Bottling plants must show that every bottle they ship carries a readable code that no other bottle has. We need an inline machine that reads the codes all round the bottles and sorts out the bad ones; we expect to build 60 a year.

1. Read a code anywhere on the side wall of an upright, moving bottle. Take out bottles with an unread or repeated code, and keep a record.
2. Take bottles of 22 to 75 mm diameter, up to 150 mm tall and 0.6 kg, without change parts. Setting by hand is fine.
3. Pass 100 bottles a minute at 75 mm, and 200 a minute at 35 mm or less.
4. Join line conveyors whose tops are 650 mm above the floor. Bottles run from right to left, seen by the operator. Allow for a full track at 20 kg a metre.
5. Fill a gap of at most 2.6 m in the line. Stay within 1.2 m front to back with the guards shut, the operator's screen excepted. Pass a 2.1 m doorway and weigh no more than 220 kg.
6. Hold rejects in a container that lifts out by hand, and stop the line before it overflows.
7. Run on 220 V single phase, 830 W at most, and plant air at 6 bar.
8. The hall is indoors. Product gets spilt and surfaces are wiped wet; the electrics must stay dry.
9. Opening a guard must stop all drives. An arm must not reach moving parts past the guards. Guards and screen must stand a push of 100 N.
10. Put the screen's middle 1.4 to 1.7 m above the floor, readable from the front and from the infeed end.
11. The maker is a small machine builder working in sheet, tube and bar. It has no moulds or casting dies, and will not buy any for this volume.

## Design

## What the rate asks of the track

At 25 m/min, 100 bottles a minute stand 250 mm apart and 200 a minute 125 mm apart. Bottles arrive touching, so the machine must make the gaps, look, and clear one bottle before the next arrives. The full track is 2.235 m between shafts: 2.235 × 20 = 45 kg.

## Seeing, spacing and removing

| Choice | Options at the brief's limits | Taken |
|---|---|---|
| See all round | One reader with a turning bottle: a 75 mm bottle must roll 236 mm without slipping, wet or dry. Three readers: each sees to 60° off its axis, where a code shrinks to 50% of its width. Four: 45° and 71% | Four fixed readers |
| Make gaps | A timing screw fits one diameter, so 22 to 75 mm needs change parts. A gate stops every bottle, 100 times a minute | Foam wheel against a rest |
| Remove | An air jet must give 0.6 kg about 0.56 m/s to slide 80 mm at friction 0.2; a wet or half-full bottle goes elsewhere | Air cylinder with a fixed 150 mm stroke |

## A slat chain at 650 mm

An acetal slat chain, 114 mm wide, slides on two polyethylene rails. Their 44 mm gap steers its 42 mm hinges. With 45 kg of bottles, 4.3 kg of chain and friction of 0.3, it needs 49 × 9.81 × 0.3 = 144 N. A fully held queue adds 45 × 9.81 × 0.2 = 88 N. The 200 W gearmotor gives 16 N m at 100 rpm; on the sprocket's 41.1 mm pitch radius that is 389 N.

The drive shaft runs in two 6204 bearings. Inside its chain keyway a 16.5 mm core remains, which 16 N m twists to 18 MPa. Jack screws move the idler 13 mm to tension the chain.

Dead plates of 44 mm bridge to the line. From the chain's flat run to the plate's outer end, 58 mm at the outfeed and 63 mm at the infeed are without drive, so a bottle narrower than that may stop and need the next to push it.

## Gaps from a foam wheel

The 110 mm wheel squeezes 4 mm against a bottle, which rolls along a rest at half the rim's speed. At a rim speed of 15 m/min, 52 mm of contact takes 0.42 s. The last 23 mm run free in about 0.10 s at friction 0.2. That gives about 115 bottles a minute, some 215 mm apart. For 35 mm bottles, a rim at 18 m/min gives at least 9,000 / 35 = 257 a minute.

The 0.54 m of queue before the wheel pushes with 0.54 × 20 × 9.81 × 0.2 = 21 N. The rim takes half: 10.5 × 0.055 = 0.6 N m, against 2.7 from the 25 W gearmotor. Bottles queuing on the line before the machine push as well; at 1.08 N m a metre, the motor holds 2.5 m of queue in all. The wheel's slide moves in 27 mm and the rear guide, which carries the rest, 26.5 mm. Together they cover the 53 mm between the largest and smallest bottle.

## One bottle out, the next untouched

A 16 mm cylinder gives 201 mm² × 0.6 MPa = 121 N. Bringing 0.6 kg to 0.8 m/s within 10 mm takes 19 N. The pad's back is a cone, so it can't hook the next bottle as it returns. I estimate that the pad needs 201 mm between bottles. The margin is thin, so a switch stops the line if the rod is late home.

The reject box sits 65 mm downstream of the pad, because the bottle keeps travelling while it is pushed. An eye on the box's left cheek looks through a hole in the drawer's side and stops the line at the second layer of 75 mm bottles. It sees only one line across the drawer, so the PLC also counts the rejects and stops at a drawerful.

## Four readers, each on its own post

Four 45 mm posts stand 390 by 500 mm apart. Split clamps give 200 mm of height, 80 mm of reach and ±30° of roll; a lever locks ±45° of pan. The optical axis can rise to 125 mm above the chain. In their base setting the arms lie at 60° to the track; swinging the clamps 24° and panning 39° squares the four views. These axes carry only the weight of the readers and their mounts, and a pin in each post stops a slipping clamp.

A window in each arm ends its reach. With 90 mm, a front arm drawn right back would clear the shut door by only about 3 mm, and a push that moves the door 7 mm could knock the reader out of aim. With 80 mm it clears the door by about 11 mm.

## Cabinet, guard and screen

A welded stainless cabinet keeps the electrics under a 2 mm deck. Painted mild steel would rust wherever wet wiping found a scratch. All deck nuts are blind, and every lead passes a sealed grommet, gland or conduit fitting.

The guard is slotted 50 mm profile with 4 mm acrylic. Each door laps deck and lintel by 10 mm and has a 40 mm return on its free edge. I estimate that 100 N moves it 7 mm.

The side panels drop over the conveyor, so their openings run down to the deck, and an arm could pass under the beam to the return rollers. A 4 mm acrylic plate, screwed on from outside, closes each opening below the beam and up its sides; a notch and a slot pass the leads. At the infeed 35 mm would stay open under the beam, so the nip guard there is 44 mm longer and runs through the panel.

The screen hangs on a 240 mm arm. With 11 kg at the screen and 100 N on its far top corner, 0.71 m from the bracket's lower edge, the moment at the upright is 108 × 0.30 + 100 × 0.71 = 103 N m. The upper M8 screw, 90 mm above the bracket's lower edge, then pulls about 1,150 N. Its 30 mm slot nut loads the profile's two 2.1 mm lips to 9 MPa in shear and, 2.7 mm from their roots, to about 70 MPa in bending, before the screw's preload. Brass-tipped screws hold both swivels by friction.

## Materials for sixty a year

| Pieces | Material | Process | What it asks |
|---|---|---|---|
| Legs, cabinet rails, deck beams | 304 tube, 1.2 wall | Sawn, welded | Square ends; vents in closed tubes |
| Deck, skins, cabinet doors, guards, reject box | 304 sheet | Laser, some folded, one hood rolled | Straight bends |
| Uprights, roof rails, base rails | 6063-T6 | Sawn from profile | T-slots replace most drilling |
| Guard sheets | Acrylic | Laser; doors bent hot | One bend a door |
| Beam sides, guide rails | 6063-T6 | Sawn, drilled in jigs | One section throughout |
| Wear rails, guide strips | HDPE | Sawn from profile | 0.5 mm sliding play |
| Sprocket; idler, rollers, pusher pad | Acetal | Milled; turned | Simple bores |
| End plates, clamps, spacer, arm joints | 6061-T6 | Milled | Tool access; no dies |
| Shafts, guide posts, lead screw | Stainless 303 | Turned | Steps along one axis |

Motors, chains, bearings, cylinder, valves, readers, switchgear, hinges and feet are bought.

## Leads, air and the stop chain

Cables go down through the deck to ducts behind three electrical plates. Reader leads have slack loops for height, reach and roll. The screen's leads climb a conduit and run inside the arm. Air stays outside the cabinet, behind a lockable shut-off.

The stop button and eight coded door switches lie in series. They drop a safety relay, which cuts the motors and both valves. The 24 V loads draw 5.4 A, or 130 W from a 150 W supply.

## Building and reaching it

Weld and pickle the cabinet, then fit electrics, doors and feet. Build the conveyor on a bench and lower it on. Add guides, spacer, ejector and readers, then the guard and the screen. The back skin follows them, held by eight screws, and comes off again to reach the computer and its leads.

## Against the brief

| Need | Verdict |
|---|---|
| 1 Reading and sorting | Readers, computer and ejector are drawn; the software for repeats and the record isn't yet. Each reader's field over 150 mm of height is to be worked out, and the read rate tested |
| 2 Bottle range | Lane sets from 25 to 124 mm, and 150 mm passes under the 180 mm openings: met. At friction 0.2 the chain can tip a 22 mm bottle whose centre of mass is above 11 / 0.2 = 55 mm; the buyer must say how tall the narrow ones are. Hand-over of narrow ones to be tested: below about 60 mm the last bottle may stop and wait for a push |
| 3 Rate | About 115 and 257 a minute: met by calculation, with up to 2.5 m of queue pressing on the wheel. Whether the line queues longer is still to be asked; if it does, the spacer motor must be stronger. To be tested: the wheel's grip on wet bottles, the pad's return between bottles 215 mm apart (250 at 100 a minute), and rejecting small bottles by a short pulse |
| 4 Line and load | 650 mm; 232 N needed, 389 N available: met |
| 5 Size | 1,088 mm deep over the handles, 1,885 mm high: met. 2,357 mm long, but about 2,770 with the tunnels, which reach over the line's conveyors: open until the buyer allows that |
| 5 Mass | Estimate 165 kg; the pieces add up nearer 186 kg, which leaves 34 of the 220 for the tunnels. To be weighed |
| 6 Rejects | Drawer lifts out: met. Eye and count are to stop the line, but how many of each size fill it isn't worked out. Emptying it means opening the guard, which also stops the line |
| 7 Supply | 200 + 25 + 130 = 355 W, which leaves 475 of the 830 for losses, at 220 V and 6 bar: met by calculation |
| 8 Wet wiping | To be tested, above all the cabinet's two filtered air openings, which need hoods if water gets in |
| 9 Doors stop drives | All four doors cut both motors, but through one contactor: to be worked out to ISO 13849-1. There is no brake, so run-down time is to be measured; if an arm is quicker, the doors need locks |
| 9 Reach | Missed: the openings in the side panels are 200 mm wide and end 180 mm above the chain. They are closed below, but over the chain an arm can still reach the pad, 300 mm inside, and round the beam's side the return rollers. The spacer wheel stands outside the guard. All three must be guarded before release, by interlocked tunnels over the track and the spacer wheel. To ISO 13857 a mouth of up to 120 mm must lie 850 mm from wheel and pad, so the tunnels will reach about 360 mm over the line's infeed conveyor and 50 mm over its outfeed one |
| 9 Push of 100 N | Not shown: the slot's lips are to be worked out with the screw's preload, and the whole arm and the doors tested |
| 10 Screen | Middle at 1,565 mm, arm swings 200°: met |
| 11 Maker | No moulds or casting dies: met, as long as the conveyor, guide, box and ribbed-plate profiles can be had from stock; any that can't must be redrawn |

The tunnels still have to be worked out: what carries them past the ends of the track, how they open for setting the guides and the spacer, and how their switches join the stop chain. The model doesn't have them.

design.py (build123d, millimetres) builds the pieces and their assembly, and ends with product, the parts list, where each made piece names the folder of its shop programs. Part 1 of 6:

FILE: design.py
"""Inline 360 degree bottle code reading and sorting machine. Bottles run from right to left."""

import math
from collections import defaultdict
from contextlib import contextmanager

from build123d import *


# Cabinet, welded from 304
WIDTH, DEPTH = 1200, 1000
CABINET_Z, DECK_Z, DECK_T = 80, 400, 2
LEG, TUBE_WALL, TUBE_R = 60, 1.2, 3
TOP_RAIL, BOTTOM_RAIL = 50, 40
RAIL_DEEP = 20
FOOT_PLATE_T, FOOT_D, FOOT_M = 4, 120, 16
SKIN, SKIN_INSET = 1.2, 4
FLOOR_Z, FLOOR_T = 110, 1
DRAIN_D, DRAIN_PITCH = 4, (900, 880)  # weep holes, so that nothing pools round the earth studs
VENT_D = 4  # lets welding gas out of a closed tube
LEG_X, LEG_Y = (WIDTH - LEG) / 2, (DEPTH - LEG) / 2
BAY_X, BAY_Y = WIDTH - 2 * LEG, DEPTH - 2 * LEG
FRAME_TOP = DECK_Z - DECK_T
BAY_Z = (CABINET_Z + BOTTOM_RAIL, FRAME_TOP - TOP_RAIL)
BAY_H, BAY_MID = BAY_Z[1] - BAY_Z[0], sum(BAY_Z) / 2
DOOR_GAP, DOOR_LIFT = 4, 0.5
DOOR_W, DOOR_H = BAY_X / 2 - 1.5 * DOOR_GAP, BAY_H - 2 * DOOR_GAP
DOOR_X = (DOOR_W + DOOR_GAP) / 2
DOOR_DEEP, PIVOT_D, PIVOT_INSET = 14, 6, 8  # the pivot lies so far from the door's face and from its edge
PIVOT_X, PIVOT_Y = BAY_X / 2 - DOOR_GAP - PIVOT_INSET, PIVOT_INSET - DEPTH / 2
PIVOT_L, PIN_PLATE_L, PIN_PLATE_T, PIN_SCREW = 285, 80, 3, 58
CABINET_SWING = 117.5
LOCK_X, LOCK_PITCH, LOCK_HOLE, LOCK_FLATS = -52, 112, 19.2, 16.2
FRAME_T, FRAME_LAP = 1.5, 10  # flat frames, welded all round behind the front and back rails, carry the seals
DOORWAY, MULLION_W = (462, 182, 12), 74  # wide, high, corner radius
DOORWAY_X = (MULLION_W + DOORWAY[0]) / 2
DOOR_SEAL = (16, RAIL_DEEP - SKIN)  # wide, and high under a shut door, which squeezes it from 25
HATCH, BACK_SEAL, BACK_SEAL_GAP = (1028, 176, 4), (20, 4), 3  # the foam under the back skin is squeezed to this gap
TONGUE_X, TONGUE_T, TONGUE_HOOK, TONGUE_SHIFT, LATCH_PLAY = (-10, 10), 3, 4, 9, 0.5  # the locked left door traps the right one by this tongue
DOOR_EARTH = (60, 200)  # the door's earth stud: from the pivot, and above the floor
FAN_X, FAN_HOLES = -285, 105  # in the back skin: it blows filtered air on the PC
MAINS_GLAND_AT, OUTLET_AT = (380, -40), (-370, 0)  # in the right side skin; the air leaves beside the inverter
STAY, STAY_PITCH = (20, 4), 120  # tapped flats that carry the electrical plates and their ducts
BACK_SKIN_GAP, BACK_SKIN_DEEP = 2, RAIL_DEEP - SKIN_INSET - BACK_SEAL_GAP
BACK_SKIN_SCREWS = [(k * (HATCH[0] + BACK_SEAL[0]) / 6, s * (HATCH[1] + BACK_SEAL[0]) / 2) for k in (-3, -1, 1, 3) for s in (-1, 1)]
BUTTON_HOLE = 22.3  # IEC 60947-5-1 devices of 22 mm
CIRCLIPS = {20: (19, 1.2), 48: (45.5, 1.75), 50: (47, 2)}  # DIN 471: groove and thickness; the groove is 0.1 wider
CLINCH_HOLE, STUD_HOLE, STANDOFF_HOLE = {3: 4.2, 4: 5.4, 5: 6.4, 6: 8.7}, 6, 4.2
CLINCH_GRADE = "stainless steel 17-4PH"  # precipitation hardened, so that nuts and studs clinch into 304 sheet
WELD_STUD = (7.5, 0.8, 12)  # ISO 13918 PT M6: flange, its height, length

# T-slot for hammer nuts of slot 8
SLOT_W, SLOT_LIP, SLOT_ROOM, SLOT_SIDE, SLOT_DEEP, SLOT_FLOOR = 8.2, 2.1, 17, 6.5, 9.5, 11
PROFILE_WALL, CORE_HOLE = 1.6, 6.8

# Guard
PROFILE, ROOF_Z = 50, 1290
UPRIGHT_X, UPRIGHT_Y = (WIDTH - PROFILE) / 2, (DEPTH - PROFILE) / 2
OPEN_X, OPEN_Y, LINTEL_Z = WIDTH / 2 - PROFILE, DEPTH / 2 - PROFILE, ROOF_Z - PROFILE
ACRYLIC = 4
ROOF_W, ROOF_SCREW_X = 1110, (-450, 450)
TUNNEL_W, TUNNEL_TOP = 200, 830
CLOSING_LAP, CLOSING_LEADS = 24, (-57, 474)  # of the plates that close the panels round the beam; the conveyor motor's leads pass here
PANEL_SCREWS = [(s * UPRIGHT_Y, z) for s in (-1, 1) for z in (470, 1130)]
PANEL_TOP_SCREWS = [(s * 250, ROOF_Z - PROFILE / 2) for s in (-1, 1)]
GUSSET, GUSSET_W, GUSSET_T, GUSSET_HOLE = 40, 28, 5, 24
HINGE_Z, HINGE_H, HINGE_T, HINGE_REACH, HINGE_PITCH, HINGE_SWING = (435, 780, 1180), 50, 5, 27, 32, 165
BACKING = (24, 2)  # wide, thick
HINGE_X, HINGE_Y = UPRIGHT_X - HINGE_REACH, DEPTH / 2 + ACRYLIC + HINGE_T
GUARD_DOOR_X, GUARD_DOOR_Z = (2, HINGE_X - 3), (DECK_Z + 4, LINTEL_Z - 4)  # from the hinge line, and within the opening
DOOR_RETURN, DOOR_LAP = 40, 10  # the free edge is bent inward, and the sheet laps deck and lintel: a push of 100 N moves it 7
FRONT_DOOR_OPEN = {"left": 70, "right": 74}
HANDLE_X, HANDLE_Z, HANDLE_PITCH = 44, 680, 140
CATCH_X, CATCH_PITCH, CATCH_H, CATCH_LEAD = 55, 34, 22, (2, 7)  # the lower catches' leads leave under their feet, by a grommet in this hole
ACTUATOR, ACTUATOR_PITCH, ACTUATOR_EDGE = (44, 14, 8), 30, 11  # coded, and screwed through the door
ACTUATOR_Z = (GUARD_DOOR_Z[0] + ACTUATOR_EDGE, GUARD_DOOR_Z[1] - ACTUATOR_EDGE)
CATCH_REACH, CATCH_BACK = PROFILE / 2 - ACTUATOR[2], 9
ISOLATOR, ISOLATOR_Z, ISOLATOR_PITCH, ISOLATOR_GLANDS = (64, 100, 60), 900, 122, 36  # outside the right rear upright
AIR_UNIT_Z, AIR_UNIT_PITCH = 700, 100  # outside the left rear upright, with free room under its bowl
AIR_GROMMET_AT, AIR_GROMMET_HOLE = (320, 470), 20  # in the left panel
AIR_LEADS = {"regulator out": (-4.5, 6), "regulator switch": (4.5, 4)}  # from the grommet's middle toward the front, and diameter
RIBBED_L, RIBBED_H, RIBBED_Y, RIBBED_PITCH = 290, 74, -305, 240
CONDUIT_D, CONDUIT_HOLE = 22, 36
GLAND_AT, GLAND_BORE, GLAND_PITCH = (510, -443), 34, 42
GLAND_CONDUIT, GLAND_LEADS = 5, [(-12, -4), (-12, 4)]  # the conduit and the front readers' leads, from its middle
GROMMET_HOLE, GROMMET_RING = 50, 14
GROMMETS = {  # sealed: place, and the diameter of each lead that pierces it; all lie behind the switchgear
    "Motor grommet": ((-540, 30), {"conveyor motor": 7, "motor earth": 3, "beam earth": 3}),
    "Left grommet": ((-340, 45), {"home switch": 3, "Ejector valve coil": 4, "Dump valve coil": 4, "encoder": 5, "bin eye": 4, "regulator switch": 4}),
    "Right grommet": ((340, 45), {"front left door": 4, "guard earth": 3, "reader 4": 6, "reader 3": 6, "rear left door": 4, "rear right door": 4, "front right door": 4}),
    "Front grommet": ((365, -205), {"eye 5": 5, "box 3": 5, "spacer earth": 3, "spacer motor": 7})}

# Conveyor
TRACK_Y, CHAIN_TOP, BEAM_X = -115, 650, (-1101, 1251)  # the beam ends with its bearing plates, where the line's conveyors take over
BEAM_Z, BEAM_H, BEAM_T, BEAM_INSIDE, BEAM_SLOT = 595, 100, 20, 120, 22.5
BEAM_HALF, BEAM_TOP, BEAM_BOTTOM = BEAM_INSIDE / 2 + BEAM_T, BEAM_Z + BEAM_H / 2, BEAM_Z - BEAM_H / 2
SLAT_PITCH, SLAT_W, SLAT_T, SLAT_RISE, BARREL_D, BARREL_W = 25.4, 114, 4, 7, 11, 42  # table-top chain of 1 inch pitch
SPROCKET_TEETH, SPROCKET_W, SLATS_ON_TOP = 10, 30, 88
PITCH_R = SLAT_PITCH / 2 / math.sin(math.pi / SPROCKET_TEETH)
SHAFT_Z, DRIVE_X = CHAIN_TOP - SLAT_RISE - PITCH_R, -1045
IDLER_X = DRIVE_X + SLATS_ON_TOP * SLAT_PITCH
ROLLER_X, ROLLER_D, TIE_D = (-735, -225, 285, 795), 26, 16
TOP_TIE_X = (-940, -620, -100, 180, 600, 1010)  # away from the rollers, so that the chain can lift off them
GROOVE_Z, WEAR_RAIL_X, WEAR_RAIL_T, WEAR_RAIL_WEB = 39, (DRIVE_X + 55, IDLER_X - 25), 8, (3, 8)
GROOVE_MOUTH, GROOVE_LIP, GROOVE_ROOM = 6, 2, (4, 14)  # the beam's T-groove for the wear rail
SLIDE_PLAY = 0.5  # a plastic profile slides into an aluminium one, both as extruded
WEAR_RAIL_FOOT = GROOVE_LIP + GROOVE_ROOM[0] - SLIDE_PLAY
TRACK_GAP = BARREL_W + 2  # between the wear rails and between the idler's flanges: it steers the chain by its hinges
LEAD_MITRE = 60  # wear rails and guides begin with a lead-in of 30 degrees
DRIVE_PLATE_L, IDLER_PLATE_L, END_PLATE_T, END_PLATE_EDGE = 112, 130, 18, 13
DRIVE_PLATE_X, IDLER_PLATE_X = BEAM_X[0] + DRIVE_PLATE_L / 2, BEAM_X[1] - IDLER_PLATE_L / 2
BEARING_SEAT, BEARING_W, BEARING_FLOAT, SHAFT_HOLE = 47, 14, 0.4, 25  # 6204; the rear one floats
SHOULDER, JOURNAL_D, SHAFT_D, STUB_D = BEAM_HALF + 1, 20, 24, 8
PLATE_FACE = BEAM_HALF + END_PLATE_T
TAKE_UP, AXLE_END_D, JACK_Y = 13, 12, BEAM_HALF + 7
IDLER_W, IDLER_FLANGE, IDLER_SEAT, IDLER_BEARING_W = 56, 80, 42, 12  # 6004
ROLLER_PITCH, ROLLER_TEETH, ROLLER_LINKS, CHAIN_PLANE = 9.525, 15, 46, 114  # 06B-1
MOTOR_C, MOTOR_ANGLE = (ROLLER_LINKS - ROLLER_TEETH) / 2 * ROLLER_PITCH, 57
MOTOR_AT = (DRIVE_X + MOTOR_C * math.cos(math.radians(MOTOR_ANGLE)), SHAFT_Z - MOTOR_C * math.sin(math.radians(MOTOR_ANGLE)))
MOTOR_FRAME, MOTOR_HOLES, MOTOR_PILOT, MOTOR_OFFSET = 90, 73.5, 40, 18  # 90 frame gearhead: holes on a circle of 104, shaft 18 below their middle
MOTOR_PLATE_AT, MOTOR_PLATE, PLATE_T = (-1003, 537), (196, 216), 8
MOTOR_SLIDE = (-1, 4)  # along the roller chain, to set its slack
MOTOR_PLATE_SCREWS = [(x, BEAM_Z + z) for x in (-1088, -1016) for z in (-38, 38)]
GUARD_POSTS, GUARD_POST_L = [(-1080, 460), (-926, 620)], 40
BELL_D, BELL_L, BELL_BORE, BELL_FLANGE, BELL_SCREWS, BELL_SPIGOT = 34, 58, 22, 66, 56, 30
DEAD_PLATE_L, DEAD_PLATE_SCREW, DEAD_PLATE_NOSE = 44, -7, (12, 1)  # shorter than a bottle is wide; the nose is bevelled, to reach over the turning chain
TRACK_X = (BEAM_X[0] - 2 * SKIN, BEAM_X[1] + 2 * SKIN)  # over the end guards
DEAD_PLATE_X = (TRACK_X[0] + DEAD_PLATE_L / 2, TRACK_X[1] - DEAD_PLATE_L / 2)
NIP_GUARD_L, NIP_GUARD_PITCH, NIP_GUARD_MORE = 610, 510, 44  # the infeed guard is longer, to run through the side panel
NIP_GUARD_X = (TRACK_X[0] + NIP_GUARD_L / 2, TRACK_X[1] - NIP_GUARD_L / 2)
SUPPORT_X, SUPPORT_FOOT, SUPPORT_BOLTS, SADDLE_W, SADDLE_PITCH = 455, (95, 410), (60, 360), 60, 36
COLUMN_L = BEAM_BOTTOM - DECK_Z - 2 * PLATE_T
KEYS = {"sprocket": (8, 7, 25, 4), "chain": (6, 6, 20, 3.5)}  # DIN 6885: width, height, length, depth in the shaft
CHAIN_KEY_AT = CHAIN_PLANE + 10

# Guides
BOTTLE_D, BOTTLE_H, LANE = 75, 150, 78
GUIDE_Z, GUIDE_DEEP, GUIDE_ROD, GUIDE_ARM_OFF, GUIDE_IN = 667, 16, 10, 17, 26.5
GUIDE_RUNS = {"infeed": ((330, BEAM_X[1]), (368, 492, 868, 949)), "outfeed": ((BEAM_X[0], -475), (-853, -535))}
GUIDE_BLOCK, GUIDE_BLOCK_PITCH, GUIDE_HEAD = (36, 20, 22), 24, (44, 24, 24)
STRIP_SCREW = (60, 10)  # keeps the strip from creeping along its rail
GUIDE_POST_Y, GUIDE_POST_L, GUIDE_TENON = BEAM_HALF + GUIDE_BLOCK[1] / 2, 95, 8
GUIDE_OUT = GUIDE_POST_Y - GUIDE_HEAD[1] / 2 - LANE / 2 - GUIDE_DEEP
GUIDE_ARM_L = GUIDE_OUT + GUIDE_HEAD[1] + GUIDE_IN
BOTTLES_X = {"passed": (-1040, -936, -816, -696, -536, -400), "waiting": (750, 838, 960, 1079, 1186)}
BOTTLE_RUNS = {1: 20, 2: 47, 3: 90, 4: 133, 5: 216, 6: 275, 8: 664, 9: 537, 10: 444, 11: 374, 12: 404}

# Reading station
READ_X, POST_DX, POST_DY = 86, 195, 250
BASE_RAIL, BASE_RAIL_X, BASE_RAIL_SLOT, BASE_RAIL_BOLTS = (700, 80, 40), 155, 20, 650
RAIL_TOP = DECK_Z + BASE_RAIL[2]
DECK_BEAM_X = (-SUPPORT_X, -145, 145, SUPPORT_X)  # under the conveyor's supports and the base rails
SOCKET_D, SOCKET_T, SOCKET_AF, SOCKET_H, SOCKET_FLOOR, SOCKET_PITCH, SOCKET_SCREW_Z = 105, 8, 62, 40, 5, 76, 24
POST_D, POST_TOP, PIPE_WALL = 45, 895, 3
TUBE_PLAY = 0.4  # takes cold-drawn tube to EN 754-7 with its ovality; slit clamps and screws take it up
ARM_D, ARM_WALL, ARM_Z, ARM_OFFSET, ARM_TAIL, ARM_SEAT = 40, 5, 782, 46, 84, 25
CLAMP_H, CLAMP_W, CLAMP_R, CLAMP_EAR, CLAMP_NOSE, SLIT = 52, 40, 30, 39, 84, 2
EAR_SCREW_Y, NOSE_SCREW_Y, CLAMP_SEAT = 31, 74, 9
POST_CAP_T, DROP_PIN = 3, (6, 50)
HEIGHT_RANGE = (-113, POST_TOP - ARM_Z - CLAMP_H / 2)  # from the drop pin to the cap, which pulls out to free the clamp
REACH_RANGE, ROLL, PAN = (-16, 64), 30, 45  # drawn right back, the front arms stay 11 inside the shut doors, which a push moves 7
HEAD_X, HEAD_D, HEAD_T, NECK, NECK_L = 119, 84, 24, 50, 30
HEAD_TAIL = 55
PAN_PIN_R, HANGER_H, HANGER_W, HANGER_X, HANGER_T, HANGER_TOP = 14, 53, 36, (-50, -12, 22), 5, 16
READER, READER_X, READER_SCREWS, READER_PLUG_X = (70, 60, 57), -23, [(-36, -11), (-36, 11)], -44
FRONT_BIGHT = [(255, -230, 445), (325, -230, 445)]  # slack of the front readers' leads for height, reach and roll, behind the right post
REAR_BIGHTS = {3: [(-150, 70, 470), (-150, 10, 470)], 4: [(80, 85, 485), (80, 25, 485)]}  # and of the rear readers' leads, behind the beam
ARM_ANGLE = math.degrees(math.atan2(POST_DY, POST_DX) + math.asin(ARM_OFFSET / math.hypot(POST_DX, POST_DY)))
SLEEVE_X, SLEEVE_D, SLEEVE_H, SLEEVE_BASE_T, SLEEVE_HOLE, SLEEVE_ROWS, SLEEVE_COLUMNS = 440, 110, 122, 3, 12, (28, 58, 96), 6
EYE_Z, INFEED_EYE_Z, EYE_STRIP = 674, 694, (22, 2)  # the infeed eye looks over the guide
EYES = [  # the trigger is one beam across the lane; the others each look at the bottles from one side
    ("Beam receiver", 104, -1, EYE_Z), ("Beam emitter", 104, 1, EYE_Z),
    ("Photo eye", -185, 1, EYE_Z), ("Photo eye", -400, 1, EYE_Z), ("Photo eye", 1052, -1, INFEED_EYE_Z)]
SENSOR_BOX_X, SENSOR_BOX, SENSOR_BOX_PITCH = 18, (46, 46, 24), 26

# Spacer
SPACER_X, SPACER_W, SCREW_Z = 712, 94, 600
SPACER_BASE, SPACER_BASE_PITCH = (45, 80), 36  # deep, high
SPACER_RODS, SPACER_ROD_D, SPACER_ROD_L, SPACER_ROD_SEAT = [(-35, 24), (35, 24)], 12, 85, 25
SPACER_RANGE, CARRIAGE_DEEP, CARRIAGE_Z = (-5, 27), 22, (585, 640, 735)
CARRIAGE_FACE = SPACER_BASE[0] + SPACER_RANGE[1] + CARRIAGE_DEEP  # from the beam's face
SHELF_SCREW_Z, SHELF_PITCH, SHELF_LIP, SHELF_SLOT, SHELF_SLOT_Z = 709, 38, (14, 41), 22, 713
WHEEL_D, WHEEL_Z, WHEEL_T, HUB_D = 110, 689, 20, 60
WHEEL_SQUEEZE = 4  # of the foam, with a bottle between it and the back rest
WHEEL_Y = TRACK_Y + LANE / 2 - BOTTLE_D + WHEEL_SQUEEZE - WHEEL_D / 2
BACK_REST, BACK_REST_PITCH = (100, 10, 47), 70  # long, thick behind the rail, high above the rail's middle
WHEEL_REACH = WHEEL_Y - (TRACK_Y - BEAM_HALF - CARRIAGE_FACE + PLATE_T)  # from the carriage to the wheel's axis
SPACER_FRAME, SPACER_HOLES, SPACER_PILOT, SPACER_SHAFT, SPACER_OFFSET = 80, 66.5, 34, 10, 15  # 80 frame gearhead: holes on a circle of 94, shaft 15 off their middle
KNOB_D, KNOB_L, LEAD_M, LEAD_COLLAR = 68, 32, 10, (16, 5)

# Ejector and reject box
EJECTOR_X, EJECTOR_Z, STROKE = -275, 690, 150
CYLINDER_BORE, CYLINDER, CYLINDER_L, CYLINDER_HOLES, ROD_D, ROD_OUT = 16, 29, STROKE + 35, 18, 8, 5  # compact cylinder
EJECTOR_PLATE, EJECTOR_PITCH, COVER_W, COVER_H = (70, 555, 726), 44, 70, 60
PACKER_H, PACKER_T = 70, 15
PAD_D, PAD_NECK, PAD_FACE = 50, 12, LANE / 2 + GUIDE_OUT + 2  # drawn in, it lies behind the rear guide at its widest
PAD_L = BEAM_HALF + PACKER_T + PLATE_T - ROD_OUT - PAD_FACE
PAD_APPROACH = PAD_FACE - BOTTLE_D / 2
VALVES = {  # G1/8: place on the deck, body length, screws, and the ports (x, side)
    "Ejector valve": ((-300, 210), 60, [(-8, -9), (8, -9)], {"push": (-9.5, 1), "pull": (9.5, 1), "in": (0, -1), "left exhaust": (-16, -1), "right exhaust": (16, -1)}),
    "Dump valve": ((-300, 330), 44, [(-17.5, 9), (17.5, 9)], {"out": (0, 1), "in": (-8, -1), "exhaust": (8, -1)})}
BIN_X, BIN_W, BIN_DEEP, BIN_Z = -340, 258, 215, (450, 606, 712)
BIN_BACK_T, BIN_EAR, HOOD_R, CHEEK_TOP = 2, 14, 25, 155
HOOD_DEEP = 60  # cut back, to leave a mouth that a bottle passes at any lean
RUNNER, RUNNER_GAP = (8, 2), 1  # over the drawer's sides
BIN_EYE, BIN_EYE_WINDOW = (140, 550), 16  # from the front of the box, and above the floor: it sees the second layer, which still lies under the drawer's rim
EYE_SEAT, EYE_NOSE = (18, 6), 10  # a thin nut M12 x 1, welded outside the cheek, keeps the eye's nose out of the drawer's way
GRIP, GRIP_HOLE, GRIP_Z = (166, 54), (122, 40), 536
GRIP_PITCH = 142
MAGNET, DRAWER_MAGNET_Z, DRAWER_MAGNET_PITCH, STRIKE_T = (12, 3), 500, 24, 1.2

# Screen arm
SWIVEL_AT, ARM_SWING, SCREEN_TURN = (660, -UPRIGHT_Y), 22, 10
ARM_RANGE, SCREEN_RANGE = (-115, 85), 135  # the arm swings from the front door's hinge round to the side panel
ELBOW_TOP, ELBOW_H, ELBOW_D, ELBOW_W, ELBOW_L, ELBOW_ROOM = 1175, 84, 92, 62, 104, (72, 56)
NECK_BLEND = 12  # between a barrel and its neck
SWIVEL_GAP, PLUG_SCREW_Z, BUSH_SCREW_Z, RISER_SCREW = 240, 8, 9, 10
ARM_TUBE, ARM_TUBE_R, ARM_TUBE_SEAT = (70, 50), 6, 35
ARM_TUBE_PLAY = 1  # for the extrusion's tolerance and the powder coat; set screws press the tube against the far wall
RING_D, RING_T, BUSH_D, BUSH_L, BUSH_FLANGE = 96, 8, 56, 32, (62, 8.5)
SLEEVE_FIT, PIVOT_BORE, PIVOT_SEAT, PIVOT_H, DRAG_Z, DRAG_D = 50, 36, (48, 33), 68, 49, 42
STOP_PIN_R, STOP_PIN_D, STOP_PIN_L, STOP_PIN_SEAT, STOP_PIN_PLAY = 35.5, 8, 28, 15.5, 0.6
THRUST_Z, THRUST_ROOM, THRUST_RING, THRUST_WASHER = 47, 66, (64, 3), (62, 3)  # in the wall bracket: the shoulder that the arm hangs on
JOINT_Z = ELBOW_TOP + BUSH_FLANGE[1]
BRACKET_D, BRACKET_H, BRACKET_SLOPE, BRACKET_CABLE = 88, 104, 13, (20, 71)
BRACKET_BOLT_Z, BRACKET_DOWEL_Z, BRACKET_SCREW_Z = 8, 48, 90  # the lower screw is turned from inside, under the gusset; the upper one from outside, with the cover off
BRACKET_DOWEL, BRACKET_GRIP, SCREW_BAY = (8, 24, 11), 16.5, (36, 11, 80)  # dowel: diameter, length, seat; bay for the screw's head: width, corner radius, floor
BRACKET_BACK, BRACKET_COVER_T = WIDTH / 2 - SWIVEL_AT[0], 2
BRACKET_COVER_SCREWS = [(12, -14), (12, 14), (101, 0)]  # down the slope from the upright
CONDUIT_ELBOW, CONDUIT_SLANT = (36, 28), 30  # how far it stands out from the bracket and reaches toward the panel
CONDUIT_EXIT = (SWIVEL_AT[1] + BRACKET_D / 2 + CONDUIT_ELBOW[0], JOINT_Z + BRACKET_CABLE[1] - (SWIVEL_AT[0] - (WIDTH + ACRYLIC) / 2) * math.tan(math.radians(CONDUIT_SLANT)))
COUPLING, COUPLING_H, RISER_L, FLANGE, FLANGE_PITCH = 84, 110, 138, (104, 70, 6), (88, 28)
BOX_W, BOX_D, BOX_H, BOX_RIM, BOX_R = 310, 120, 325, 30, 12
BOX_Z = JOINT_Z + COUPLING_H - ARM_TUBE_SEAT + RISER_L + FLANGE[2]
BOX_OPEN = (BOX_W - 2 * BOX_RIM, BOX_H - 2 * BOX_RIM)
BOX_PORTS, FASCIA_T, FASCIA_Y, FASCIA_LAP = {"side": 42, "end": 25}, 3, -55, 5
BOX_WALL, BOX_EARTH_X = 2.5, 90
BOX_BEAD, CORNER_SEAM = (8, 1.5, 0.8), (6, 2, 0.6, 92)  # grooves: from the inner edge, wide, deep, and long
BOX_COVER_PITCH = (BOX_OPEN[0] + 16, 200)
PANEL_AT, PANEL, PANEL_CUT, PANEL_PITCH, PANEL_STRIP = (-30, 0), (184, 194), (156, 176), (170, 150), 25
STOP_AT, RESET_AT = (93, 62), (93, -60)
TOWER_Y, TOWER_PITCH, TOWER_D, TOWER_REACH, LENS_Z, LENS_H = 10, 44, 50, 36, (124, 188, 252), 48

# Electrical plates: two stand behind the cabinet doors and one behind the back skin
BOARD_PLATE, BOARD_PLATE_T, PLATE_POST_L = (390, 140), 1.5, 50  # on posts, in front of their ducts, so that nothing stands over or under the gear
BOARD_PLATE_X, BOARD_PLATE_PITCH = (DECK_BEAM_X[2] + DECK_BEAM_X[3]) / 2, (DECK_BEAM_X[3] - DECK_BEAM_X[2], STAY_PITCH)
PLATES = {"control plate": (-1, -248, "DIN rail"), "power plate": (1, -248, "DIN rail"), "computer plate": (-1, 200, "Short DIN rail")}  # side, y of its stays, rail
DIN_RAILS = {"Short DIN rail": (310, (-180, 0, 100)), "DIN rail": (390, (-180, 0, 180))}  # EN 60715, 35 mm: length from the plate's left edge, and screws
DUCT, DUCT_Y, TERMINAL_PITCH = (390, 25, 40), 100, 10
DUCT_LANE, RJ45, RJ45_ROOM = 30, (12, 8, 14), 55  # how far behind the plate's face the leads lie; a network socket, and the room for its plug and bend
WIRE_WAY_X, BEHIND_DUCT, BEFORE_GEAR, UNDER_DECK = 60, 70, -450, BAY_MID + DUCT_Y  # leads reach the ducts down the cabinet's middle
PCB, PCB_AT, PCB_PITCH, PCB_T, PCB_STANDOFF, PLUG_H = (90, 70), (158, 0), (80, 60), 1.6, 10, 8
BOARD_PLUGS = {"supply": (-27, -24), "PLC": (-9, -24), "enable": (9, -24), "valve": (27, -24), **{f"reader {k}": (-45 + 18 * k, 24) for k in range(1, 5)}}
EARTH_AT = {"mains earth": (440, 420), "earth link": (360, 420), "left floor earth": (-490, -430), "right floor earth": (490, -430)}  # one wire to each stud

PITCH = {3: 0.5, 4: 0.7, 5: 0.8, 6: 1, 8: 1.25, 10: 1.5, 16: 2, 20: 1.5}
CLEAR = {3: 3.4, 4: 4.5, 5: 5.5, 6: 6.6, 8: 9, 10: 11}
LEAD_IN = 0.3
PRESS, RUN = 0.03, 0.05  # on the shaft: oversize of a press fit, undersize of a running fit
UP, DOWN, FRONT, BACK, LEFT, RIGHT = (0, 0, 1), (0, 0, -1), (0, -1, 0), (0, 1, 0), (-1, 0, 0), (1, 0, 0)
LOW, HIGH = (Align.CENTER, Align.CENTER, Align.MIN), (Align.CENTER, Align.CENTER, Align.MAX)


# ---------------------------------------------------------------- features


def on(point, normal=UP, along=None):
    """A place on a face: z is the face's normal; on an upright face y points up."""
    along = along or (Vector(UP).cross(Vector(normal)) if abs(Vector(normal).normalized().Z) < 0.99 else RIGHT)
    return Location(Plane(point, x_dir=along, z_dir=normal))


def grid(dx, dy, x=0, y=0):
    return [(x + i * dx / 2, y + j * dy / 2) for i in (-1, 1) for j in (-1, 1)]


def polar(r, degrees):
    return r * math.cos(math.radians(degrees)), r * math.sin(math.radians(degrees))


def block(x, y, z, mode=Mode.ADD):
    """A box between the limits x, y and z."""
    with Locations((min(x), min(y), min(z))):
        Box(abs(x[1] - x[0]), abs(y[1] - y[0]), abs(z[1] - z[0]), align=Align.MIN, mode=mode)


def boss(places, d, height):
    with Locations(*places):
        Cylinder(d / 2, height, align=LOW)


def drill(places, d, depth):
    with Locations(*places):
        Cylinder(d / 2, depth, align=HIGH, mode=Mode.SUBTRACT)


def lead_in(places, d):
    with Locations(*places):
        Cone(d / 2, d / 2 + LEAD_IN, LEAD_IN, align=HIGH, mode=Mode.SUBTRACT)


def bore(places, d, depth):
    """A seat, with its lead-in."""
    drill(places, d, depth)
    lead_in(places, d)


def tap(places, m, depth):
    """A blind thread, and its tap drill two pitches deeper."""
    drill(places, m, depth)
    drill(places, m - PITCH[m], depth + 2 * PITCH[m])


def countersink(places, m, depth):
    """For ISO 10642 heads."""
    drill(places, CLEAR[m], depth)
    with Locations(*places):
        Cone(m / 2, 1.12 * m, 0.62 * m, align=HIGH, mode=Mode.SUBTRACT)


def circles(points, d):
    """Round holes in the open sketch."""
    with Locations(*points):
        Circle(d / 2, mode=Mode.SUBTRACT)


def turned(section):
    """Revolves a half section of (radius, z) about z."""
    with BuildSketch(Plane.XZ) as half:
        Polygon(*section, align=None)
    revolve(half.sketch, Axis.Z)


def flange(start, end, height, t=SKIN):
    """Bends a leg up, at a radius of one thickness, from an edge of the blank that lies to its left."""
    a, b = Vector(*start), Vector(*end)
    along = (b - a).normalized()
    with BuildSketch(Plane(a, x_dir=along.cross(Vector(UP)), z_dir=-along)) as section:
        with Locations((0, 2 * t)):
            Circle(2 * t)
            Circle(t, mode=Mode.SUBTRACT)
        Rectangle(2 * t, 2 * t, align=Align.MIN, mode=Mode.INTERSECT)
        with Locations((t, 2 * t)):
            Rectangle(t, height - 2 * t, align=Align.MIN)
    extrude(section.sketch, (b - a).length, dir=along)


def pan(w, h, deep, sides="NESW", t=SKIN):
    """A folded tray, w by h outside, with legs on the sides named."""
    x0, x1 = -w / 2 + 2 * t * ("W" in sides), w / 2 - 2 * t * ("E" in sides)
    y0, y1 = -h / 2 + 2 * t * ("S" in sides), h / 2 - 2 * t * ("N" in sides)
    block((x0, x1), (y0, y1), (0, t))
    rims = {"S": ((x0, y0), (x1, y0)), "E": ((x1, y0), (x1, y1)), "N": ((x1, y1), (x0, y1)), "W": ((x0, y1), (x0, y0))}
    for side in sides:
        flange(*rims[side], deep, t)


def box_tube(w, h, length, wall=TUBE_WALL, r=TUBE_R):
    """Rectangular tube along x, w wide in y and h high, about the origin."""
    with BuildSketch(Plane.YZ) as section:
        RectangleRounded(w, h, r)
        RectangleRounded(w - 2 * wall, h - 2 * wall, r - wall, mode=Mode.SUBTRACT)
    extrude(section.sketch, length / 2, both=True)


def t_slots(mouths, wall=0):
    """Takes T-slots out of the open sketch; a mouth is (x, y, degrees that it opens toward)."""
    half = [(0, SLOT_W / 2), (-SLOT_LIP, SLOT_W / 2), (-SLOT_LIP, SLOT_ROOM / 2), (-SLOT_SIDE, SLOT_ROOM / 2), (-SLOT_DEEP, SLOT_FLOOR / 2)]
    if wall:
        half = [(0, SLOT_ROOM / 2 + wall), (-SLOT_SIDE - 0.4 * wall, SLOT_ROOM / 2 + wall), (-SLOT_DEEP - wall, SLOT_FLOOR / 2 + 0.4 * wall)]
    with Locations(*[Location((x, y), angle) for x, y, angle in mouths]):
        Polygon(*half, *[(x, -y) for x, y in half[::-1]], align=None, mode=Mode.SUBTRACT)


def slotted_profile(w, h, cores, length, web=PROFILE_WALL):
    """Slotted aluminium profile along x: a slot in line with each core on every face, and hollow between them."""
    mouths = [(-w / 2, 0, 180), (w / 2, 0, 0), *[(y, s * h / 2, s * 90) for y in cores for s in (-1, 1)]]
    with BuildSketch() as voids:
        RectangleRounded(w - 2 * SLOT_LIP, h - 2 * SLOT_LIP, 1)
        t_slots(mouths, PROFILE_WALL)
        with Locations(*[(y, 0) for y in cores]):
            Circle(6, mode=Mode.SUBTRACT)
            Rectangle(web, h, mode=Mode.SUBTRACT)
        Rectangle(w, PROFILE_WALL, mode=Mode.SUBTRACT)
    with BuildSketch(Plane.YZ) as section:
        RectangleRounded(w, h, 3)
        t_slots(mouths)
        circles([(y, 0) for y in cores], CORE_HOLE)
        add([face for face in voids.faces() if face.area > 20], mode=Mode.SUBTRACT)
    extrude(section.sketch, length / 2, both=True)


def slot_bolt(places, through):
    """An M6 screw right through a profile, its head sunk on the floor of a slot."""
    drill(places, 11, SLOT_LIP)
    drill(places, CLEAR[6], through)


# ---------------------------------------------------------------- cabinet


def make_leg():
    with BuildPart() as leg:
        box_tube(LEG, LEG, FRAME_TOP - CABINET_Z - FOOT_PLATE_T)
    return leg.part


def make_foot_plate():
    with BuildPart() as plate:
        with BuildSketch():
            RectangleRounded(LEG, LEG, TUBE_R)
            circles([(0, 0)], FOOT_M + 2)
        extrude(amount=FOOT_PLATE_T)
    return plate.part


def make_top_long_rail():
    with BuildPart() as rail:
        box_tube(RAIL_DEEP, TOP_RAIL, BAY_X)
        drill([on((s * PIVOT_X, PIVOT_INSET - RAIL_DEEP / 2, -TOP_RAIL / 2), DOWN) for s in (-1, 1)], PIVOT_D + 0.2, TUBE_WALL)
    return rail.part


def make_bottom_long_rail():
    with BuildPart() as rail:
        box_tube(RAIL_DEEP, BOTTOM_RAIL, BAY_X)
        drill([on((s * PIVOT_X, PIVOT_INSET - RAIL_DEEP / 2, -BOTTOM_RAIL / 2), DOWN) for s in (-1, 1)], PIVOT_D + 0.2, BOTTOM_RAIL)
        drill([on((s * (PIVOT_X - PIN_SCREW), PIVOT_INSET - RAIL_DEEP / 2, -BOTTOM_RAIL / 2), DOWN) for s in (-1, 1)], 3.3, TUBE_WALL)
    return rail.part


def vented_rail(height, length):
    with BuildPart() as rail:
        box_tube(RAIL_DEEP, height, length)
        drill([on((0, RAIL_DEEP / 2, -height / 4), BACK)], VENT_D, TUBE_WALL)
    return rail.part


def make_top_side_rail():
    return vented_rail(TOP_RAIL, BAY_Y)


def make_bottom_side_rail():
    return vented_rail(BOTTOM_RAIL, BAY_Y)


def make_deck_beam():
    return vented_rail(TOP_RAIL, DEPTH - 2 * RAIL_DEEP)


def base_rail_bolts(side):
    return grid(BASE_RAIL_BOLTS, 2 * BASE_RAIL_SLOT, BASE_RAIL_X, TRACK_Y + side * POST_DY)


def support_bolts(side):
    return grid(*SUPPORT_BOLTS, side * SUPPORT_X, TRACK_Y)


GUSSET_STUDS = grid(2 * UPRIGHT_X, 2 * (OPEN_Y - GUSSET_HOLE))
CATCH_HOLES = grid(2 * CATCH_X, 2 * (UPRIGHT_Y - CATCH_LEAD[0]))
DECK_NUTS = {  # all blind, so that no spill runs down a thread
    6: [p for s in (-1, 1) for p in base_rail_bolts(s) + support_bolts(s)],
    5: [(x + s * CATCH_PITCH / 2, y) for x, y in grid(2 * CATCH_X, 2 * UPRIGHT_Y) for s in (-1, 1)] + grid(GLAND_PITCH, GLAND_PITCH, *GLAND_AT),
    3: [(at[0] - x, at[1] - y) for at, _, holes, _ in VALVES.values() for x, y in holes]}


def make_deck():
    with BuildPart() as deck:
        with BuildSketch():
            RectangleRounded(WIDTH, DEPTH, TUBE_R)
            for m, points in DECK_NUTS.items():
                circles(points, CLINCH_HOLE[m])
            circles(GUSSET_STUDS, STUD_HOLE)
            circles([GLAND_AT], GLAND_BORE)
            circles([at for at, _ in GROMMETS.values()], GROMMET_HOLE)
            circles(CATCH_HOLES, CATCH_LEAD[1])
        extrude(amount=DECK_T)
    return deck.part


def make_cabinet_floor():
    with BuildPart() as floor:
        with BuildSketch():
            Rectangle(WIDTH - 2 * RAIL_DEEP, DEPTH - 2 * RAIL_DEEP)
            with GridLocations(2 * LEG_X, 2 * LEG_Y, 2, 2):
                Rectangle(LEG, LEG, mode=Mode.SUBTRACT)
            circles(grid(*DRAIN_PITCH), DRAIN_D)
        extrude(amount=FLOOR_T)
    return floor.part


def make_side_skin():
    with BuildPart() as skin:
        Box(BAY_Y, BAY_H, SKIN, align=LOW)
    return skin.part


def air_slots(at):
    """Through a skin, behind a filter."""
    with BuildSketch() as slots:
        with Locations(at):
            with GridLocations(0, 10, 1, 9):
                SlotOverall(92, 6)
    extrude(slots.sketch, SKIN, dir=UP, mode=Mode.SUBTRACT)


def make_service_skin():  # the right side, where the mains come in and the cooling air leaves
    with BuildPart() as skin:
        with BuildSketch():
            Rectangle(BAY_Y, BAY_H)
            circles([MAINS_GLAND_AT], 20.3)
            circles(grid(FAN_HOLES, FAN_HOLES, *OUTLET_AT), CLINCH_HOLE[4])
        extrude(amount=SKIN)
        air_slots(OUTLET_AT)
    return skin.part


FAN_AT = (-FAN_X, 0)  # seen from behind


def make_back_skin():  # it unscrews, with its fan and filter; its rim keeps it flat on the seal
    with BuildPart() as skin:
        pan(BAY_X - 2 * BACK_SKIN_GAP, BAY_H - 2 * BACK_SKIN_GAP, BACK_SKIN_DEEP)
        air_slots(FAN_AT)
        drill([(*p, SKIN) for p in grid(FAN_HOLES, FAN_HOLES, *FAN_AT)], CLEAR[4], SKIN)
        drill([(*p, SKIN) for p in BACK_SKIN_SCREWS], CLEAR[5], SKIN)
    return skin.part


def make_plate_stay():
    """From the floor up to a deck beam; y = 0 is the bay's middle, and z = 0 the face that carries."""
    foot = FLOOR_Z + FLOOR_T
    with BuildPart() as stay:
        with BuildSketch():
            with Locations((0, (foot + BAY_Z[1]) / 2 - BAY_MID)):
                Rectangle(STAY[0], BAY_Z[1] - foot)
            circles([(0, s * STAY_PITCH / 2) for s in (-1, 1)], 5)
            circles([(0, s * DUCT_Y) for s in (-1, 1)], 4)
        extrude(amount=-STAY[1])
    return stay.part


def seal_frame(opening, places, nuts=()):
    """It stands on the floor between two legs, notched for the deck beams; y = 0 is the bay's middle, and z = 0 the face that takes the seal."""
    low, high = FLOOR_Z + FLOOR_T - BAY_MID, BAY_H / 2 + FRAME_LAP
    with BuildPart() as frame:
        with BuildSketch():
            with Locations((0, (low + high) / 2)):
                Rectangle(BAY_X, high - low)
            with Locations(*[(x, high) for x in DECK_BEAM_X]):
                Rectangle(RAIL_DEEP + 0.4, 2 * FRAME_LAP, mode=Mode.SUBTRACT)
            with Locations(*places):
                RectangleRounded(*opening, mode=Mode.SUBTRACT)
            if nuts:
                circles(nuts, CLINCH_HOLE[5])
        extrude(amount=-FRAME_T)
    return frame.part


def make_door_frame():  # the cams of the locks catch behind its mullion
    return seal_frame(DOORWAY, [(s * DOORWAY_X, 0) for s in (-1, 1)])


def make_back_frame():
    return seal_frame(HATCH, [(0, 0)], BACK_SKIN_SCREWS)


def make_door_tongue():
    """Seen from above: x = 0 lies between the doors, y = 0 on their faces."""
    (tip, back), wall, hook = TONGUE_X, DOOR_GAP / 2 + SKIN, DOOR_DEEP + LATCH_PLAY
    with BuildPart() as tongue:
        with BuildSketch():
            Polygon((wall, SKIN + 2), (wall + 2, SKIN), (back, SKIN), (back, hook + TONGUE_HOOK), (tip, hook + TONGUE_HOOK), (tip, hook), (wall, hook), align=None)
        extrude(amount=TONGUE_T / 2, both=True)
    return tongue.part


def cabinet_door(locks):
    """Seen from inside, with its pivot at +x; the left door's +y points up, the right door's down."""
    with BuildPart() as door:
        pan(DOOR_W, DOOR_H, DOOR_DEEP)
        drill([on((PIVOT_X - DOOR_X, s * DOOR_H / 2, PIVOT_INSET), (0, s, 0)) for s in (-1, 1)], PIVOT_D + 0.3, SKIN)
        if locks:
            with BuildSketch():
                with Locations(*[(-LOCK_X - DOOR_X, s * LOCK_PITCH / 2) for s in (-1, 1)]):
                    Circle(LOCK_HOLE / 2)
                    Rectangle(LOCK_HOLE, LOCK_FLATS, mode=Mode.INTERSECT)
            extrude(amount=SKIN, mode=Mode.SUBTRACT)
    return door.part


def make_left_cabinet_door():
    return cabinet_door(locks=True)


def make_right_cabinet_door():
    return cabinet_door(locks=False)


def make_pivot_pin():
    with BuildPart() as pin:
        Cylinder(PIVOT_D / 2, PIVOT_L, align=LOW)
    return pin.part


def make_pin_plate():
    with BuildPart() as plate:
        with BuildSketch():
            with Locations((PIN_SCREW / 2, 0)):
                RectangleRounded(PIN_PLATE_L, 2 * PIVOT_INSET, 3)
            circles([(0, 0)], PIVOT_D + 0.2)
            circles([(PIN_SCREW, 0)], CLEAR[4])
        extrude(amount=PIN_PLATE_T)
    return plate.part


DUCT_SCREWS = grid(BOARD_PLATE_PITCH[0], 2 * DUCT_Y)
PLATE_NUTS = sorted({(x, 0) for _, holes in DIN_RAILS.values() for x in holes})
PCB_STANDOFFS = grid(*PCB_PITCH[::-1], *PCB_AT)


def make_electrical_plate():
    with BuildPart() as plate:
        with BuildSketch():
            RectangleRounded(*BOARD_PLATE, 5)
            circles(grid(*BOARD_PLATE_PITCH), CLEAR[5])
            circles(PLATE_NUTS, CLINCH_HOLE[4])
            circles(PCB_STANDOFFS, STANDOFF_HOLE)
        extrude(amount=BOARD_PLATE_T)
    return plate.part


def make_trigger_board():
    with BuildPart() as board:
        with BuildSketch():
            Rectangle(*PCB)
            circles(grid(*PCB_PITCH), 3.2)
        extrude(amount=PCB_T)
    return board.part


# ---------------------------------------------------------------- guard


def guard_profile(length):
    with BuildPart() as profile:
        slotted_profile(PROFILE, PROFILE, [0], length)
    return profile.part


def make_upright():
    return guard_profile(ROOF_Z - DECK_Z)


def make_screen_upright():
    joint_x = JOINT_Z - (ROOF_Z + DECK_Z) / 2
    mouth, d, deep = on((joint_x + BRACKET_DOWEL_Z, 0, -PROFILE / 2), DOWN), BRACKET_DOWEL[0] + 0.1, BRACKET_DOWEL[1] - BRACKET_DOWEL[2] + 2
    with BuildPart() as upright:
        add(make_upright())
        drill([on((joint_x + BRACKET_BOLT_Z, 0, PROFILE / 2))], CLEAR[6], PROFILE)  # for the key of the wall bracket's lower screw
        drill([mouth], d, deep)
        with Locations(mouth * Pos(0, 0, -deep)):  # the drill's point, in the web
            Cone(0.1, d / 2, 0.3 * d, align=HIGH, mode=Mode.SUBTRACT)
    return upright.part


def make_long_roof_rail():
    return guard_profile(2 * OPEN_X)


def make_short_roof_rail():
    return guard_profile(2 * OPEN_Y)


def make_roof():
    with BuildPart() as roof:
        with BuildSketch():
            RectangleRounded(ROOF_W, DEPTH - 4, 2)
            circles([(x, s * UPRIGHT_Y) for x in ROOF_SCREW_X for s in (-1, 1)], 6)
        extrude(amount=ACRYLIC)
    return roof.part


def side_panel(notched):
    """x runs to the back of the machine, y is the height above the floor."""
    with BuildPart() as panel:
        with BuildSketch() as flat:
            with Locations((0, (DECK_Z + ROOF_Z) / 2)):
                Rectangle(DEPTH - 6, ROOF_Z - DECK_Z - 4)
            with Locations((TRACK_Y, DECK_Z)):
                Rectangle(TUNNEL_W, 2 * (TUNNEL_TOP - DECK_Z), mode=Mode.SUBTRACT)
            if notched:  # for the wall bracket
                with Locations((-DEPTH / 2, ROOF_Z)):
                    Rectangle(2 * (PROFILE + 8), 2 * (ROOF_Z - JOINT_Z + 3), mode=Mode.SUBTRACT)
            fillet(flat.vertices(), 3)
            circles(PANEL_SCREWS + PANEL_TOP_SCREWS, 6)
            circles(CLOSING_SCREWS, CLEAR[5])
            if notched:
                circles([CONDUIT_EXIT], CONDUIT_HOLE)
                circles([(UPRIGHT_Y, ISOLATOR_Z + s * ISOLATOR_PITCH / 2) for s in (-1, 1)], 6)
            else:
                circles([AIR_GROMMET_AT], AIR_GROMMET_HOLE)
                circles([(UPRIGHT_Y, AIR_UNIT_Z + s * AIR_UNIT_PITCH / 2) for s in (-1, 1)], 6)
        extrude(amount=ACRYLIC)
    return panel.part


def make_left_panel():
    return side_panel(notched=False)


def make_right_panel():
    return side_panel(notched=True)


CLOSING_SCREWS = grid(TUNNEL_W + CLOSING_LAP, 170, TRACK_Y, 515)


def make_closing_plate():
    """It closes a side panel's opening below and beside the beam, in the panel's own coordinates."""
    low, high, under = DECK_Z + 2, BEAM_TOP - 5, BEAM_BOTTOM - SKIN - 1
    with BuildPart() as plate:
        with BuildSketch():
            with Locations((TRACK_Y, (low + high) / 2)):
                RectangleRounded(TUNNEL_W + 2 * CLOSING_LAP, high - low, 3)
            with Locations((TRACK_Y, high)):
                RectangleRounded(2 * BEAM_HALF + 4, 2 * (high - under), 3, mode=Mode.SUBTRACT)
            with Locations((TRACK_Y - BEAM_HALF + BEAM_T / 2, under)):  # for the lead that runs under the beam
                RectangleRounded(16, 26, 3, mode=Mode.SUBTRACT)
            with Locations(CLOSING_LEADS):
                SlotOverall(34, 16, mode=Mode.SUBTRACT)
            circles(CLOSING_SCREWS, CLEAR[5])
        extrude(amount=ACRYLIC)
    return plate.part


def make_right_hand_door():
    """Seen from inside: x runs from the hinge line to the free edge, y is the height above the floor."""
    (edge, free), (low, high) = GUARD_DOOR_X, GUARD_DOOR_Z
    bend = free - 2 * ACRYLIC
    with BuildPart() as door:
        with BuildSketch() as flat:
            with Locations((edge, (low + high) / 2)):
                Rectangle(bend - edge, high - low, align=(Align.MIN, Align.CENTER))
                Rectangle(bend - edge - 2 * ACRYLIC, LINTEL_Z - DECK_Z + 2 * DOOR_LAP, align=(Align.MIN, Align.CENTER))
            fillet(flat.vertices().filter_by(lambda v: v.X < bend - 1), ACRYLIC)
            circles([(HINGE_REACH, z + s * HINGE_PITCH / 2) for z in HINGE_Z for s in (-1, 1)], 6)
            circles([(HINGE_X - HANDLE_X, HANDLE_Z + s * HANDLE_PITCH / 2) for s in (-1, 1)], 6)
            circles([(HINGE_X - CATCH_X + s * ACTUATOR_PITCH / 2, z) for z in ACTUATOR_Z for s in (-1, 1)], CLEAR[4])
        extrude(amount=ACRYLIC)
        flange((bend, low), (bend, high), DOOR_RETURN, ACRYLIC)
    return door.part


def make_left_hand_door():
    with BuildPart() as door:
        add(mirror(make_right_hand_door(), Plane.YZ, mode=Mode.PRIVATE))
    return door.part

def make_hinge_strip():
    """It lies on an upright, and brings the hinges level with the door."""
    with BuildPart() as strip:
        with BuildSketch():
            with Locations((0, sum(GUARD_DOOR_Z) / 2)):
                RectangleRounded(PROFILE, GUARD_DOOR_Z[1] - GUARD_DOOR_Z[0], 2)
            circles([(0, z + s * HINGE_PITCH / 2) for z in HINGE_Z for s in (-1, 1)], 6)
        extrude(amount=ACRYLIC)
    return strip.part


def make_hinge_backing():
    """It spreads the load of a hinge's nuts over the inside of the door."""
    with BuildPart() as backing:
        with BuildSketch():
            RectangleRounded(BACKING[0], HINGE_H, 3)
            circles([(0, s * HINGE_PITCH / 2) for s in (-1, 1)], CLEAR[5])
        extrude(amount=BACKING[1])
    return backing.part


def make_ribbed_plate():
    """Along x, standing on its foot, with the ribs toward +y."""
    with BuildPart() as plate:
        with BuildSketch(Plane.YZ):
            with Locations((-23, 0)):
                Rectangle(36, 3, align=Align.MIN)
                Rectangle(3, RIBBED_H, align=Align.MIN)
            with Locations(*[(-20, RIBBED_H - 2.5 - 12 * k) for k in range(6)]):
                Polygon((0, -2.5), (4, -1.2), (4, 1.2), (0, 2.5), align=None)
        extrude(amount=RIBBED_L / 2, both=True)
        drill([(s * RIBBED_PITCH / 2, 0, 3) for s in (-1, 1)], CLEAR[5], 3)
    return plate.part


# ---------------------------------------------------------------- conveyor

TIES = [(x, -BEAM_SLOT) for x in ROLLER_X] + [(x, BEAM_SLOT) for x in TOP_TIE_X]
WEAR_SCREW_X = WEAR_RAIL_X[1] - 100
END_PLATE_SCREWS = [p for x, length in ((DRIVE_PLATE_X, DRIVE_PLATE_L), (IDLER_PLATE_X, IDLER_PLATE_L)) for p in grid(length - 2 * END_PLATE_EDGE, 2 * BEAM_SLOT, x)]
DEAD_PLATE_SCREW_X, DEAD_PLATE_PITCH = (DEAD_PLATE_X[0] + DEAD_PLATE_SCREW, DEAD_PLATE_X[1] - DEAD_PLATE_SCREW), BEAM_INSIDE + 28


def lead_in_cut(x, y, way):
    """Mitres the end of a rail that runs along x: the tip stays at (x, y), and the side toward -y falls back."""
    split(bisect_by=Plane((x, y, 0), z_dir=(way * math.cos(math.radians(LEAD_MITRE)), -math.sin(math.radians(LEAD_MITRE)), 0)), keep=Keep.BOTTOM)


def make_rear_beam_side():
    """The inner face lies on y = 0, the beam's middle on z = 0."""
    mouths = [(BEAM_T, s * BEAM_SLOT, 0) for s in (-1, 1)]
    with BuildPart() as side:
        with BuildSketch(mode=Mode.PRIVATE) as voids:
            with Locations((BEAM_T / 2, 0)):
                RectangleRounded(BEAM_T - 2 * SLOT_LIP, BEAM_H - 14, 1)
            t_slots(mouths, 2)
            with Locations(*[(0, s * BEAM_SLOT) for s in (-1, 1)]):
                Rectangle(BEAM_T, TIE_D, mode=Mode.SUBTRACT)  # webs that carry the cross ties
            with Locations((0, GROOVE_Z - 3)):
                Rectangle(BEAM_T, 20, mode=Mode.SUBTRACT)
        with BuildSketch(Plane.YZ.offset(BEAM_X[0])):
            with Locations((BEAM_T / 2, 0)):
                RectangleRounded(BEAM_T, BEAM_H, 1.5)
            t_slots(mouths)
            add([face for face in voids.faces() if face.area > 20], mode=Mode.SUBTRACT)
            with Locations((0, GROOVE_Z)):  # groove for the wear rail
                Rectangle(2 * GROOVE_LIP, GROOVE_MOUTH, mode=Mode.SUBTRACT)
            with Locations((GROOVE_LIP + GROOVE_ROOM[0] / 2, GROOVE_Z)):
                Rectangle(*GROOVE_ROOM, mode=Mode.SUBTRACT)
        extrude(amount=BEAM_X[1] - BEAM_X[0])
        slot_bolt([on((x, BEAM_T, z), BACK) for x, z in TIES], BEAM_T)
        drill([on((x, 0, SHAFT_Z - BEAM_Z), FRONT) for x in (DRIVE_X, IDLER_X)], SHAFT_HOLE, BEAM_T)
        countersink([on((x, 0, z), FRONT) for x, z in END_PLATE_SCREWS], 6, BEAM_T - SLOT_DEEP)
        drill([on((WEAR_SCREW_X, GROOVE_LIP + GROOVE_ROOM[0], GROOVE_Z), FRONT)], 2.3, 6)
        drill([on((x, (DEAD_PLATE_PITCH - BEAM_INSIDE) / 2, BEAM_H / 2)) for x in DEAD_PLATE_SCREW_X], 4, 7)
        drill([on((x + s * NIP_GUARD_PITCH / 2, BEAM_T / 2, -BEAM_H / 2), DOWN) for x in NIP_GUARD_X for s in (-1, 1)], 4, 7)
        drill([on((x * SUPPORT_X + s * SADDLE_PITCH / 2, BEAM_T / 2, -BEAM_H / 2), DOWN) for x in (-1, 1) for s in (-1, 1)], 6, 7)
    return side.part


def make_front_beam_side():
    with BuildPart() as side:
        add(mirror(make_rear_beam_side(), Plane.XZ, mode=Mode.PRIVATE))
    return side.part


def make_rear_wear_rail():
    """Its neck rests on the groove's lower lip, and its web on the beam's face."""
    top, reach, (web, heel) = CHAIN_TOP - SLAT_T - BEAM_Z - GROOVE_Z, (BEAM_INSIDE - TRACK_GAP) / 2, WEAR_RAIL_WEB
    under, over, root, half = -GROOVE_MOUTH / 2, GROOVE_MOUTH / 2 - SLIDE_PLAY, GROOVE_LIP + SLIDE_PLAY, GROOVE_ROOM[1] / 2 - SLIDE_PLAY
    foot = [(0, under), (root, under), (root, -half), (WEAR_RAIL_FOOT, -half), (WEAR_RAIL_FOOT, half), (root, half), (root, over), (0, over)]
    with BuildPart() as rail:
        with BuildSketch(Plane.YZ.offset(WEAR_RAIL_X[0])):
            Polygon((0, top), (1 - reach, top), (-reach, top - 1), (-reach, top - WEAR_RAIL_T), (-web, top - WEAR_RAIL_T), (-web, -heel), (0, -heel), *foot, align=None)
        extrude(amount=WEAR_RAIL_X[1] - WEAR_RAIL_X[0], dir=RIGHT)
        lead_in_cut(WEAR_RAIL_X[1], WEAR_RAIL_FOOT, 1)
        drill([on((WEAR_SCREW_X, -web, 0), FRONT)], 3, web + WEAR_RAIL_FOOT)
    return rail.part


def make_front_wear_rail():
    with BuildPart() as rail:
        add(mirror(make_rear_wear_rail(), Plane.XZ, mode=Mode.PRIVATE))
    return rail.part


def shaft_section(*steps, chamfer=0.5):
    """Half section of a solid shaft from steps of (diameter, from, to), with both ends chamfered."""
    points = [p for d, a, b in steps for p in ((d / 2, a), (d / 2, b))]
    (r0, z0), (r1, z1) = points[0], points[-1]
    return [(0, z0), (r0 - chamfer, z0), (r0, z0 + chamfer), *points[1:-1], (r1, z1 - chamfer), (r1 - chamfer, z1), (0, z1)]


CROSS_TIE = shaft_section((TIE_D, 0, BEAM_INSIDE))


def make_cross_tie():  # also the axle of a return roller
    with BuildPart() as tie:
        turned(CROSS_TIE)
        tap([on((0, 0, 0), DOWN), on((0, 0, BEAM_INSIDE))], 6, 12)
    return tie.part


ROLLER_BORE = TIE_D + 0.5
RETURN_ROLLER = [(ROLLER_BORE / 2, 1), (ROLLER_D / 2 - 1, 1), (ROLLER_D / 2, 2), (ROLLER_D / 2, BEAM_INSIDE - 2), (ROLLER_D / 2 - 1, BEAM_INSIDE - 1), (ROLLER_BORE / 2, BEAM_INSIDE - 1)]


def make_return_roller():
    with BuildPart() as roller:
        turned(RETURN_ROLLER)
    return roller.part


def end_plate(length):
    """x runs along the beam; z = 0 lies on the beam."""
    with BuildSketch() as outline:
        RectangleRounded(length, BEAM_H, 5)
    extrude(outline.sketch, END_PLATE_T)
    tap([on((x, y, 0), DOWN) for x, y in grid(length - 2 * END_PLATE_EDGE, 2 * BEAM_SLOT)], 6, 12)


def drive_plate(hand):
    at = (hand * (DRIVE_X - DRIVE_PLATE_X), SHAFT_Z - BEAM_Z)
    with BuildPart() as plate:
        end_plate(DRIVE_PLATE_L)
        bore([on((*at, 0), DOWN)], BEARING_SEAT, BEARING_W + 1 + BEARING_FLOAT * (hand < 0))
        bore([(*at, END_PLATE_T)], BELL_SPIGOT, END_PLATE_T)
        if hand > 0:
            tap([(at[0], at[1] + s * BELL_SCREWS / 2, END_PLATE_T) for s in (-1, 1)], 4, 8)
        else:
            tap([(DRIVE_PLATE_X - x, z - BEAM_Z, END_PLATE_T) for x, z in MOTOR_PLATE_SCREWS], 6, 12)
    return plate.part


def make_front_drive_plate():
    return drive_plate(1)


def make_rear_drive_plate():
    return drive_plate(-1)


def idler_plate(hand):
    at = (hand * (IDLER_X - IDLER_PLATE_X), SHAFT_Z - BEAM_Z)
    with BuildPart() as plate:
        end_plate(IDLER_PLATE_L)
        with BuildSketch():
            with Locations(at):
                SlotCenterToCenter(TAKE_UP, AXLE_END_D)  # the axle slides here to take up the chain
        extrude(amount=14, mode=Mode.SUBTRACT)
        drill([on((hand * IDLER_PLATE_L / 2, at[1], JACK_Y - BEAM_HALF), (hand, 0, 0))], CLEAR[5], IDLER_PLATE_L / 2 - abs(at[0]))
    return plate.part


def make_front_idler_plate():
    return idler_plate(1)


def make_rear_idler_plate():
    return idler_plate(-1)


DRIVE_SHAFT = shaft_section((STUB_D, -121, -PLATE_FACE + 1), (JOURNAL_D, -PLATE_FACE + 1, -SHOULDER), (SHAFT_D - RUN, -SHOULDER, SHOULDER), (JOURNAL_D, SHOULDER, CHAIN_PLANE + 24))
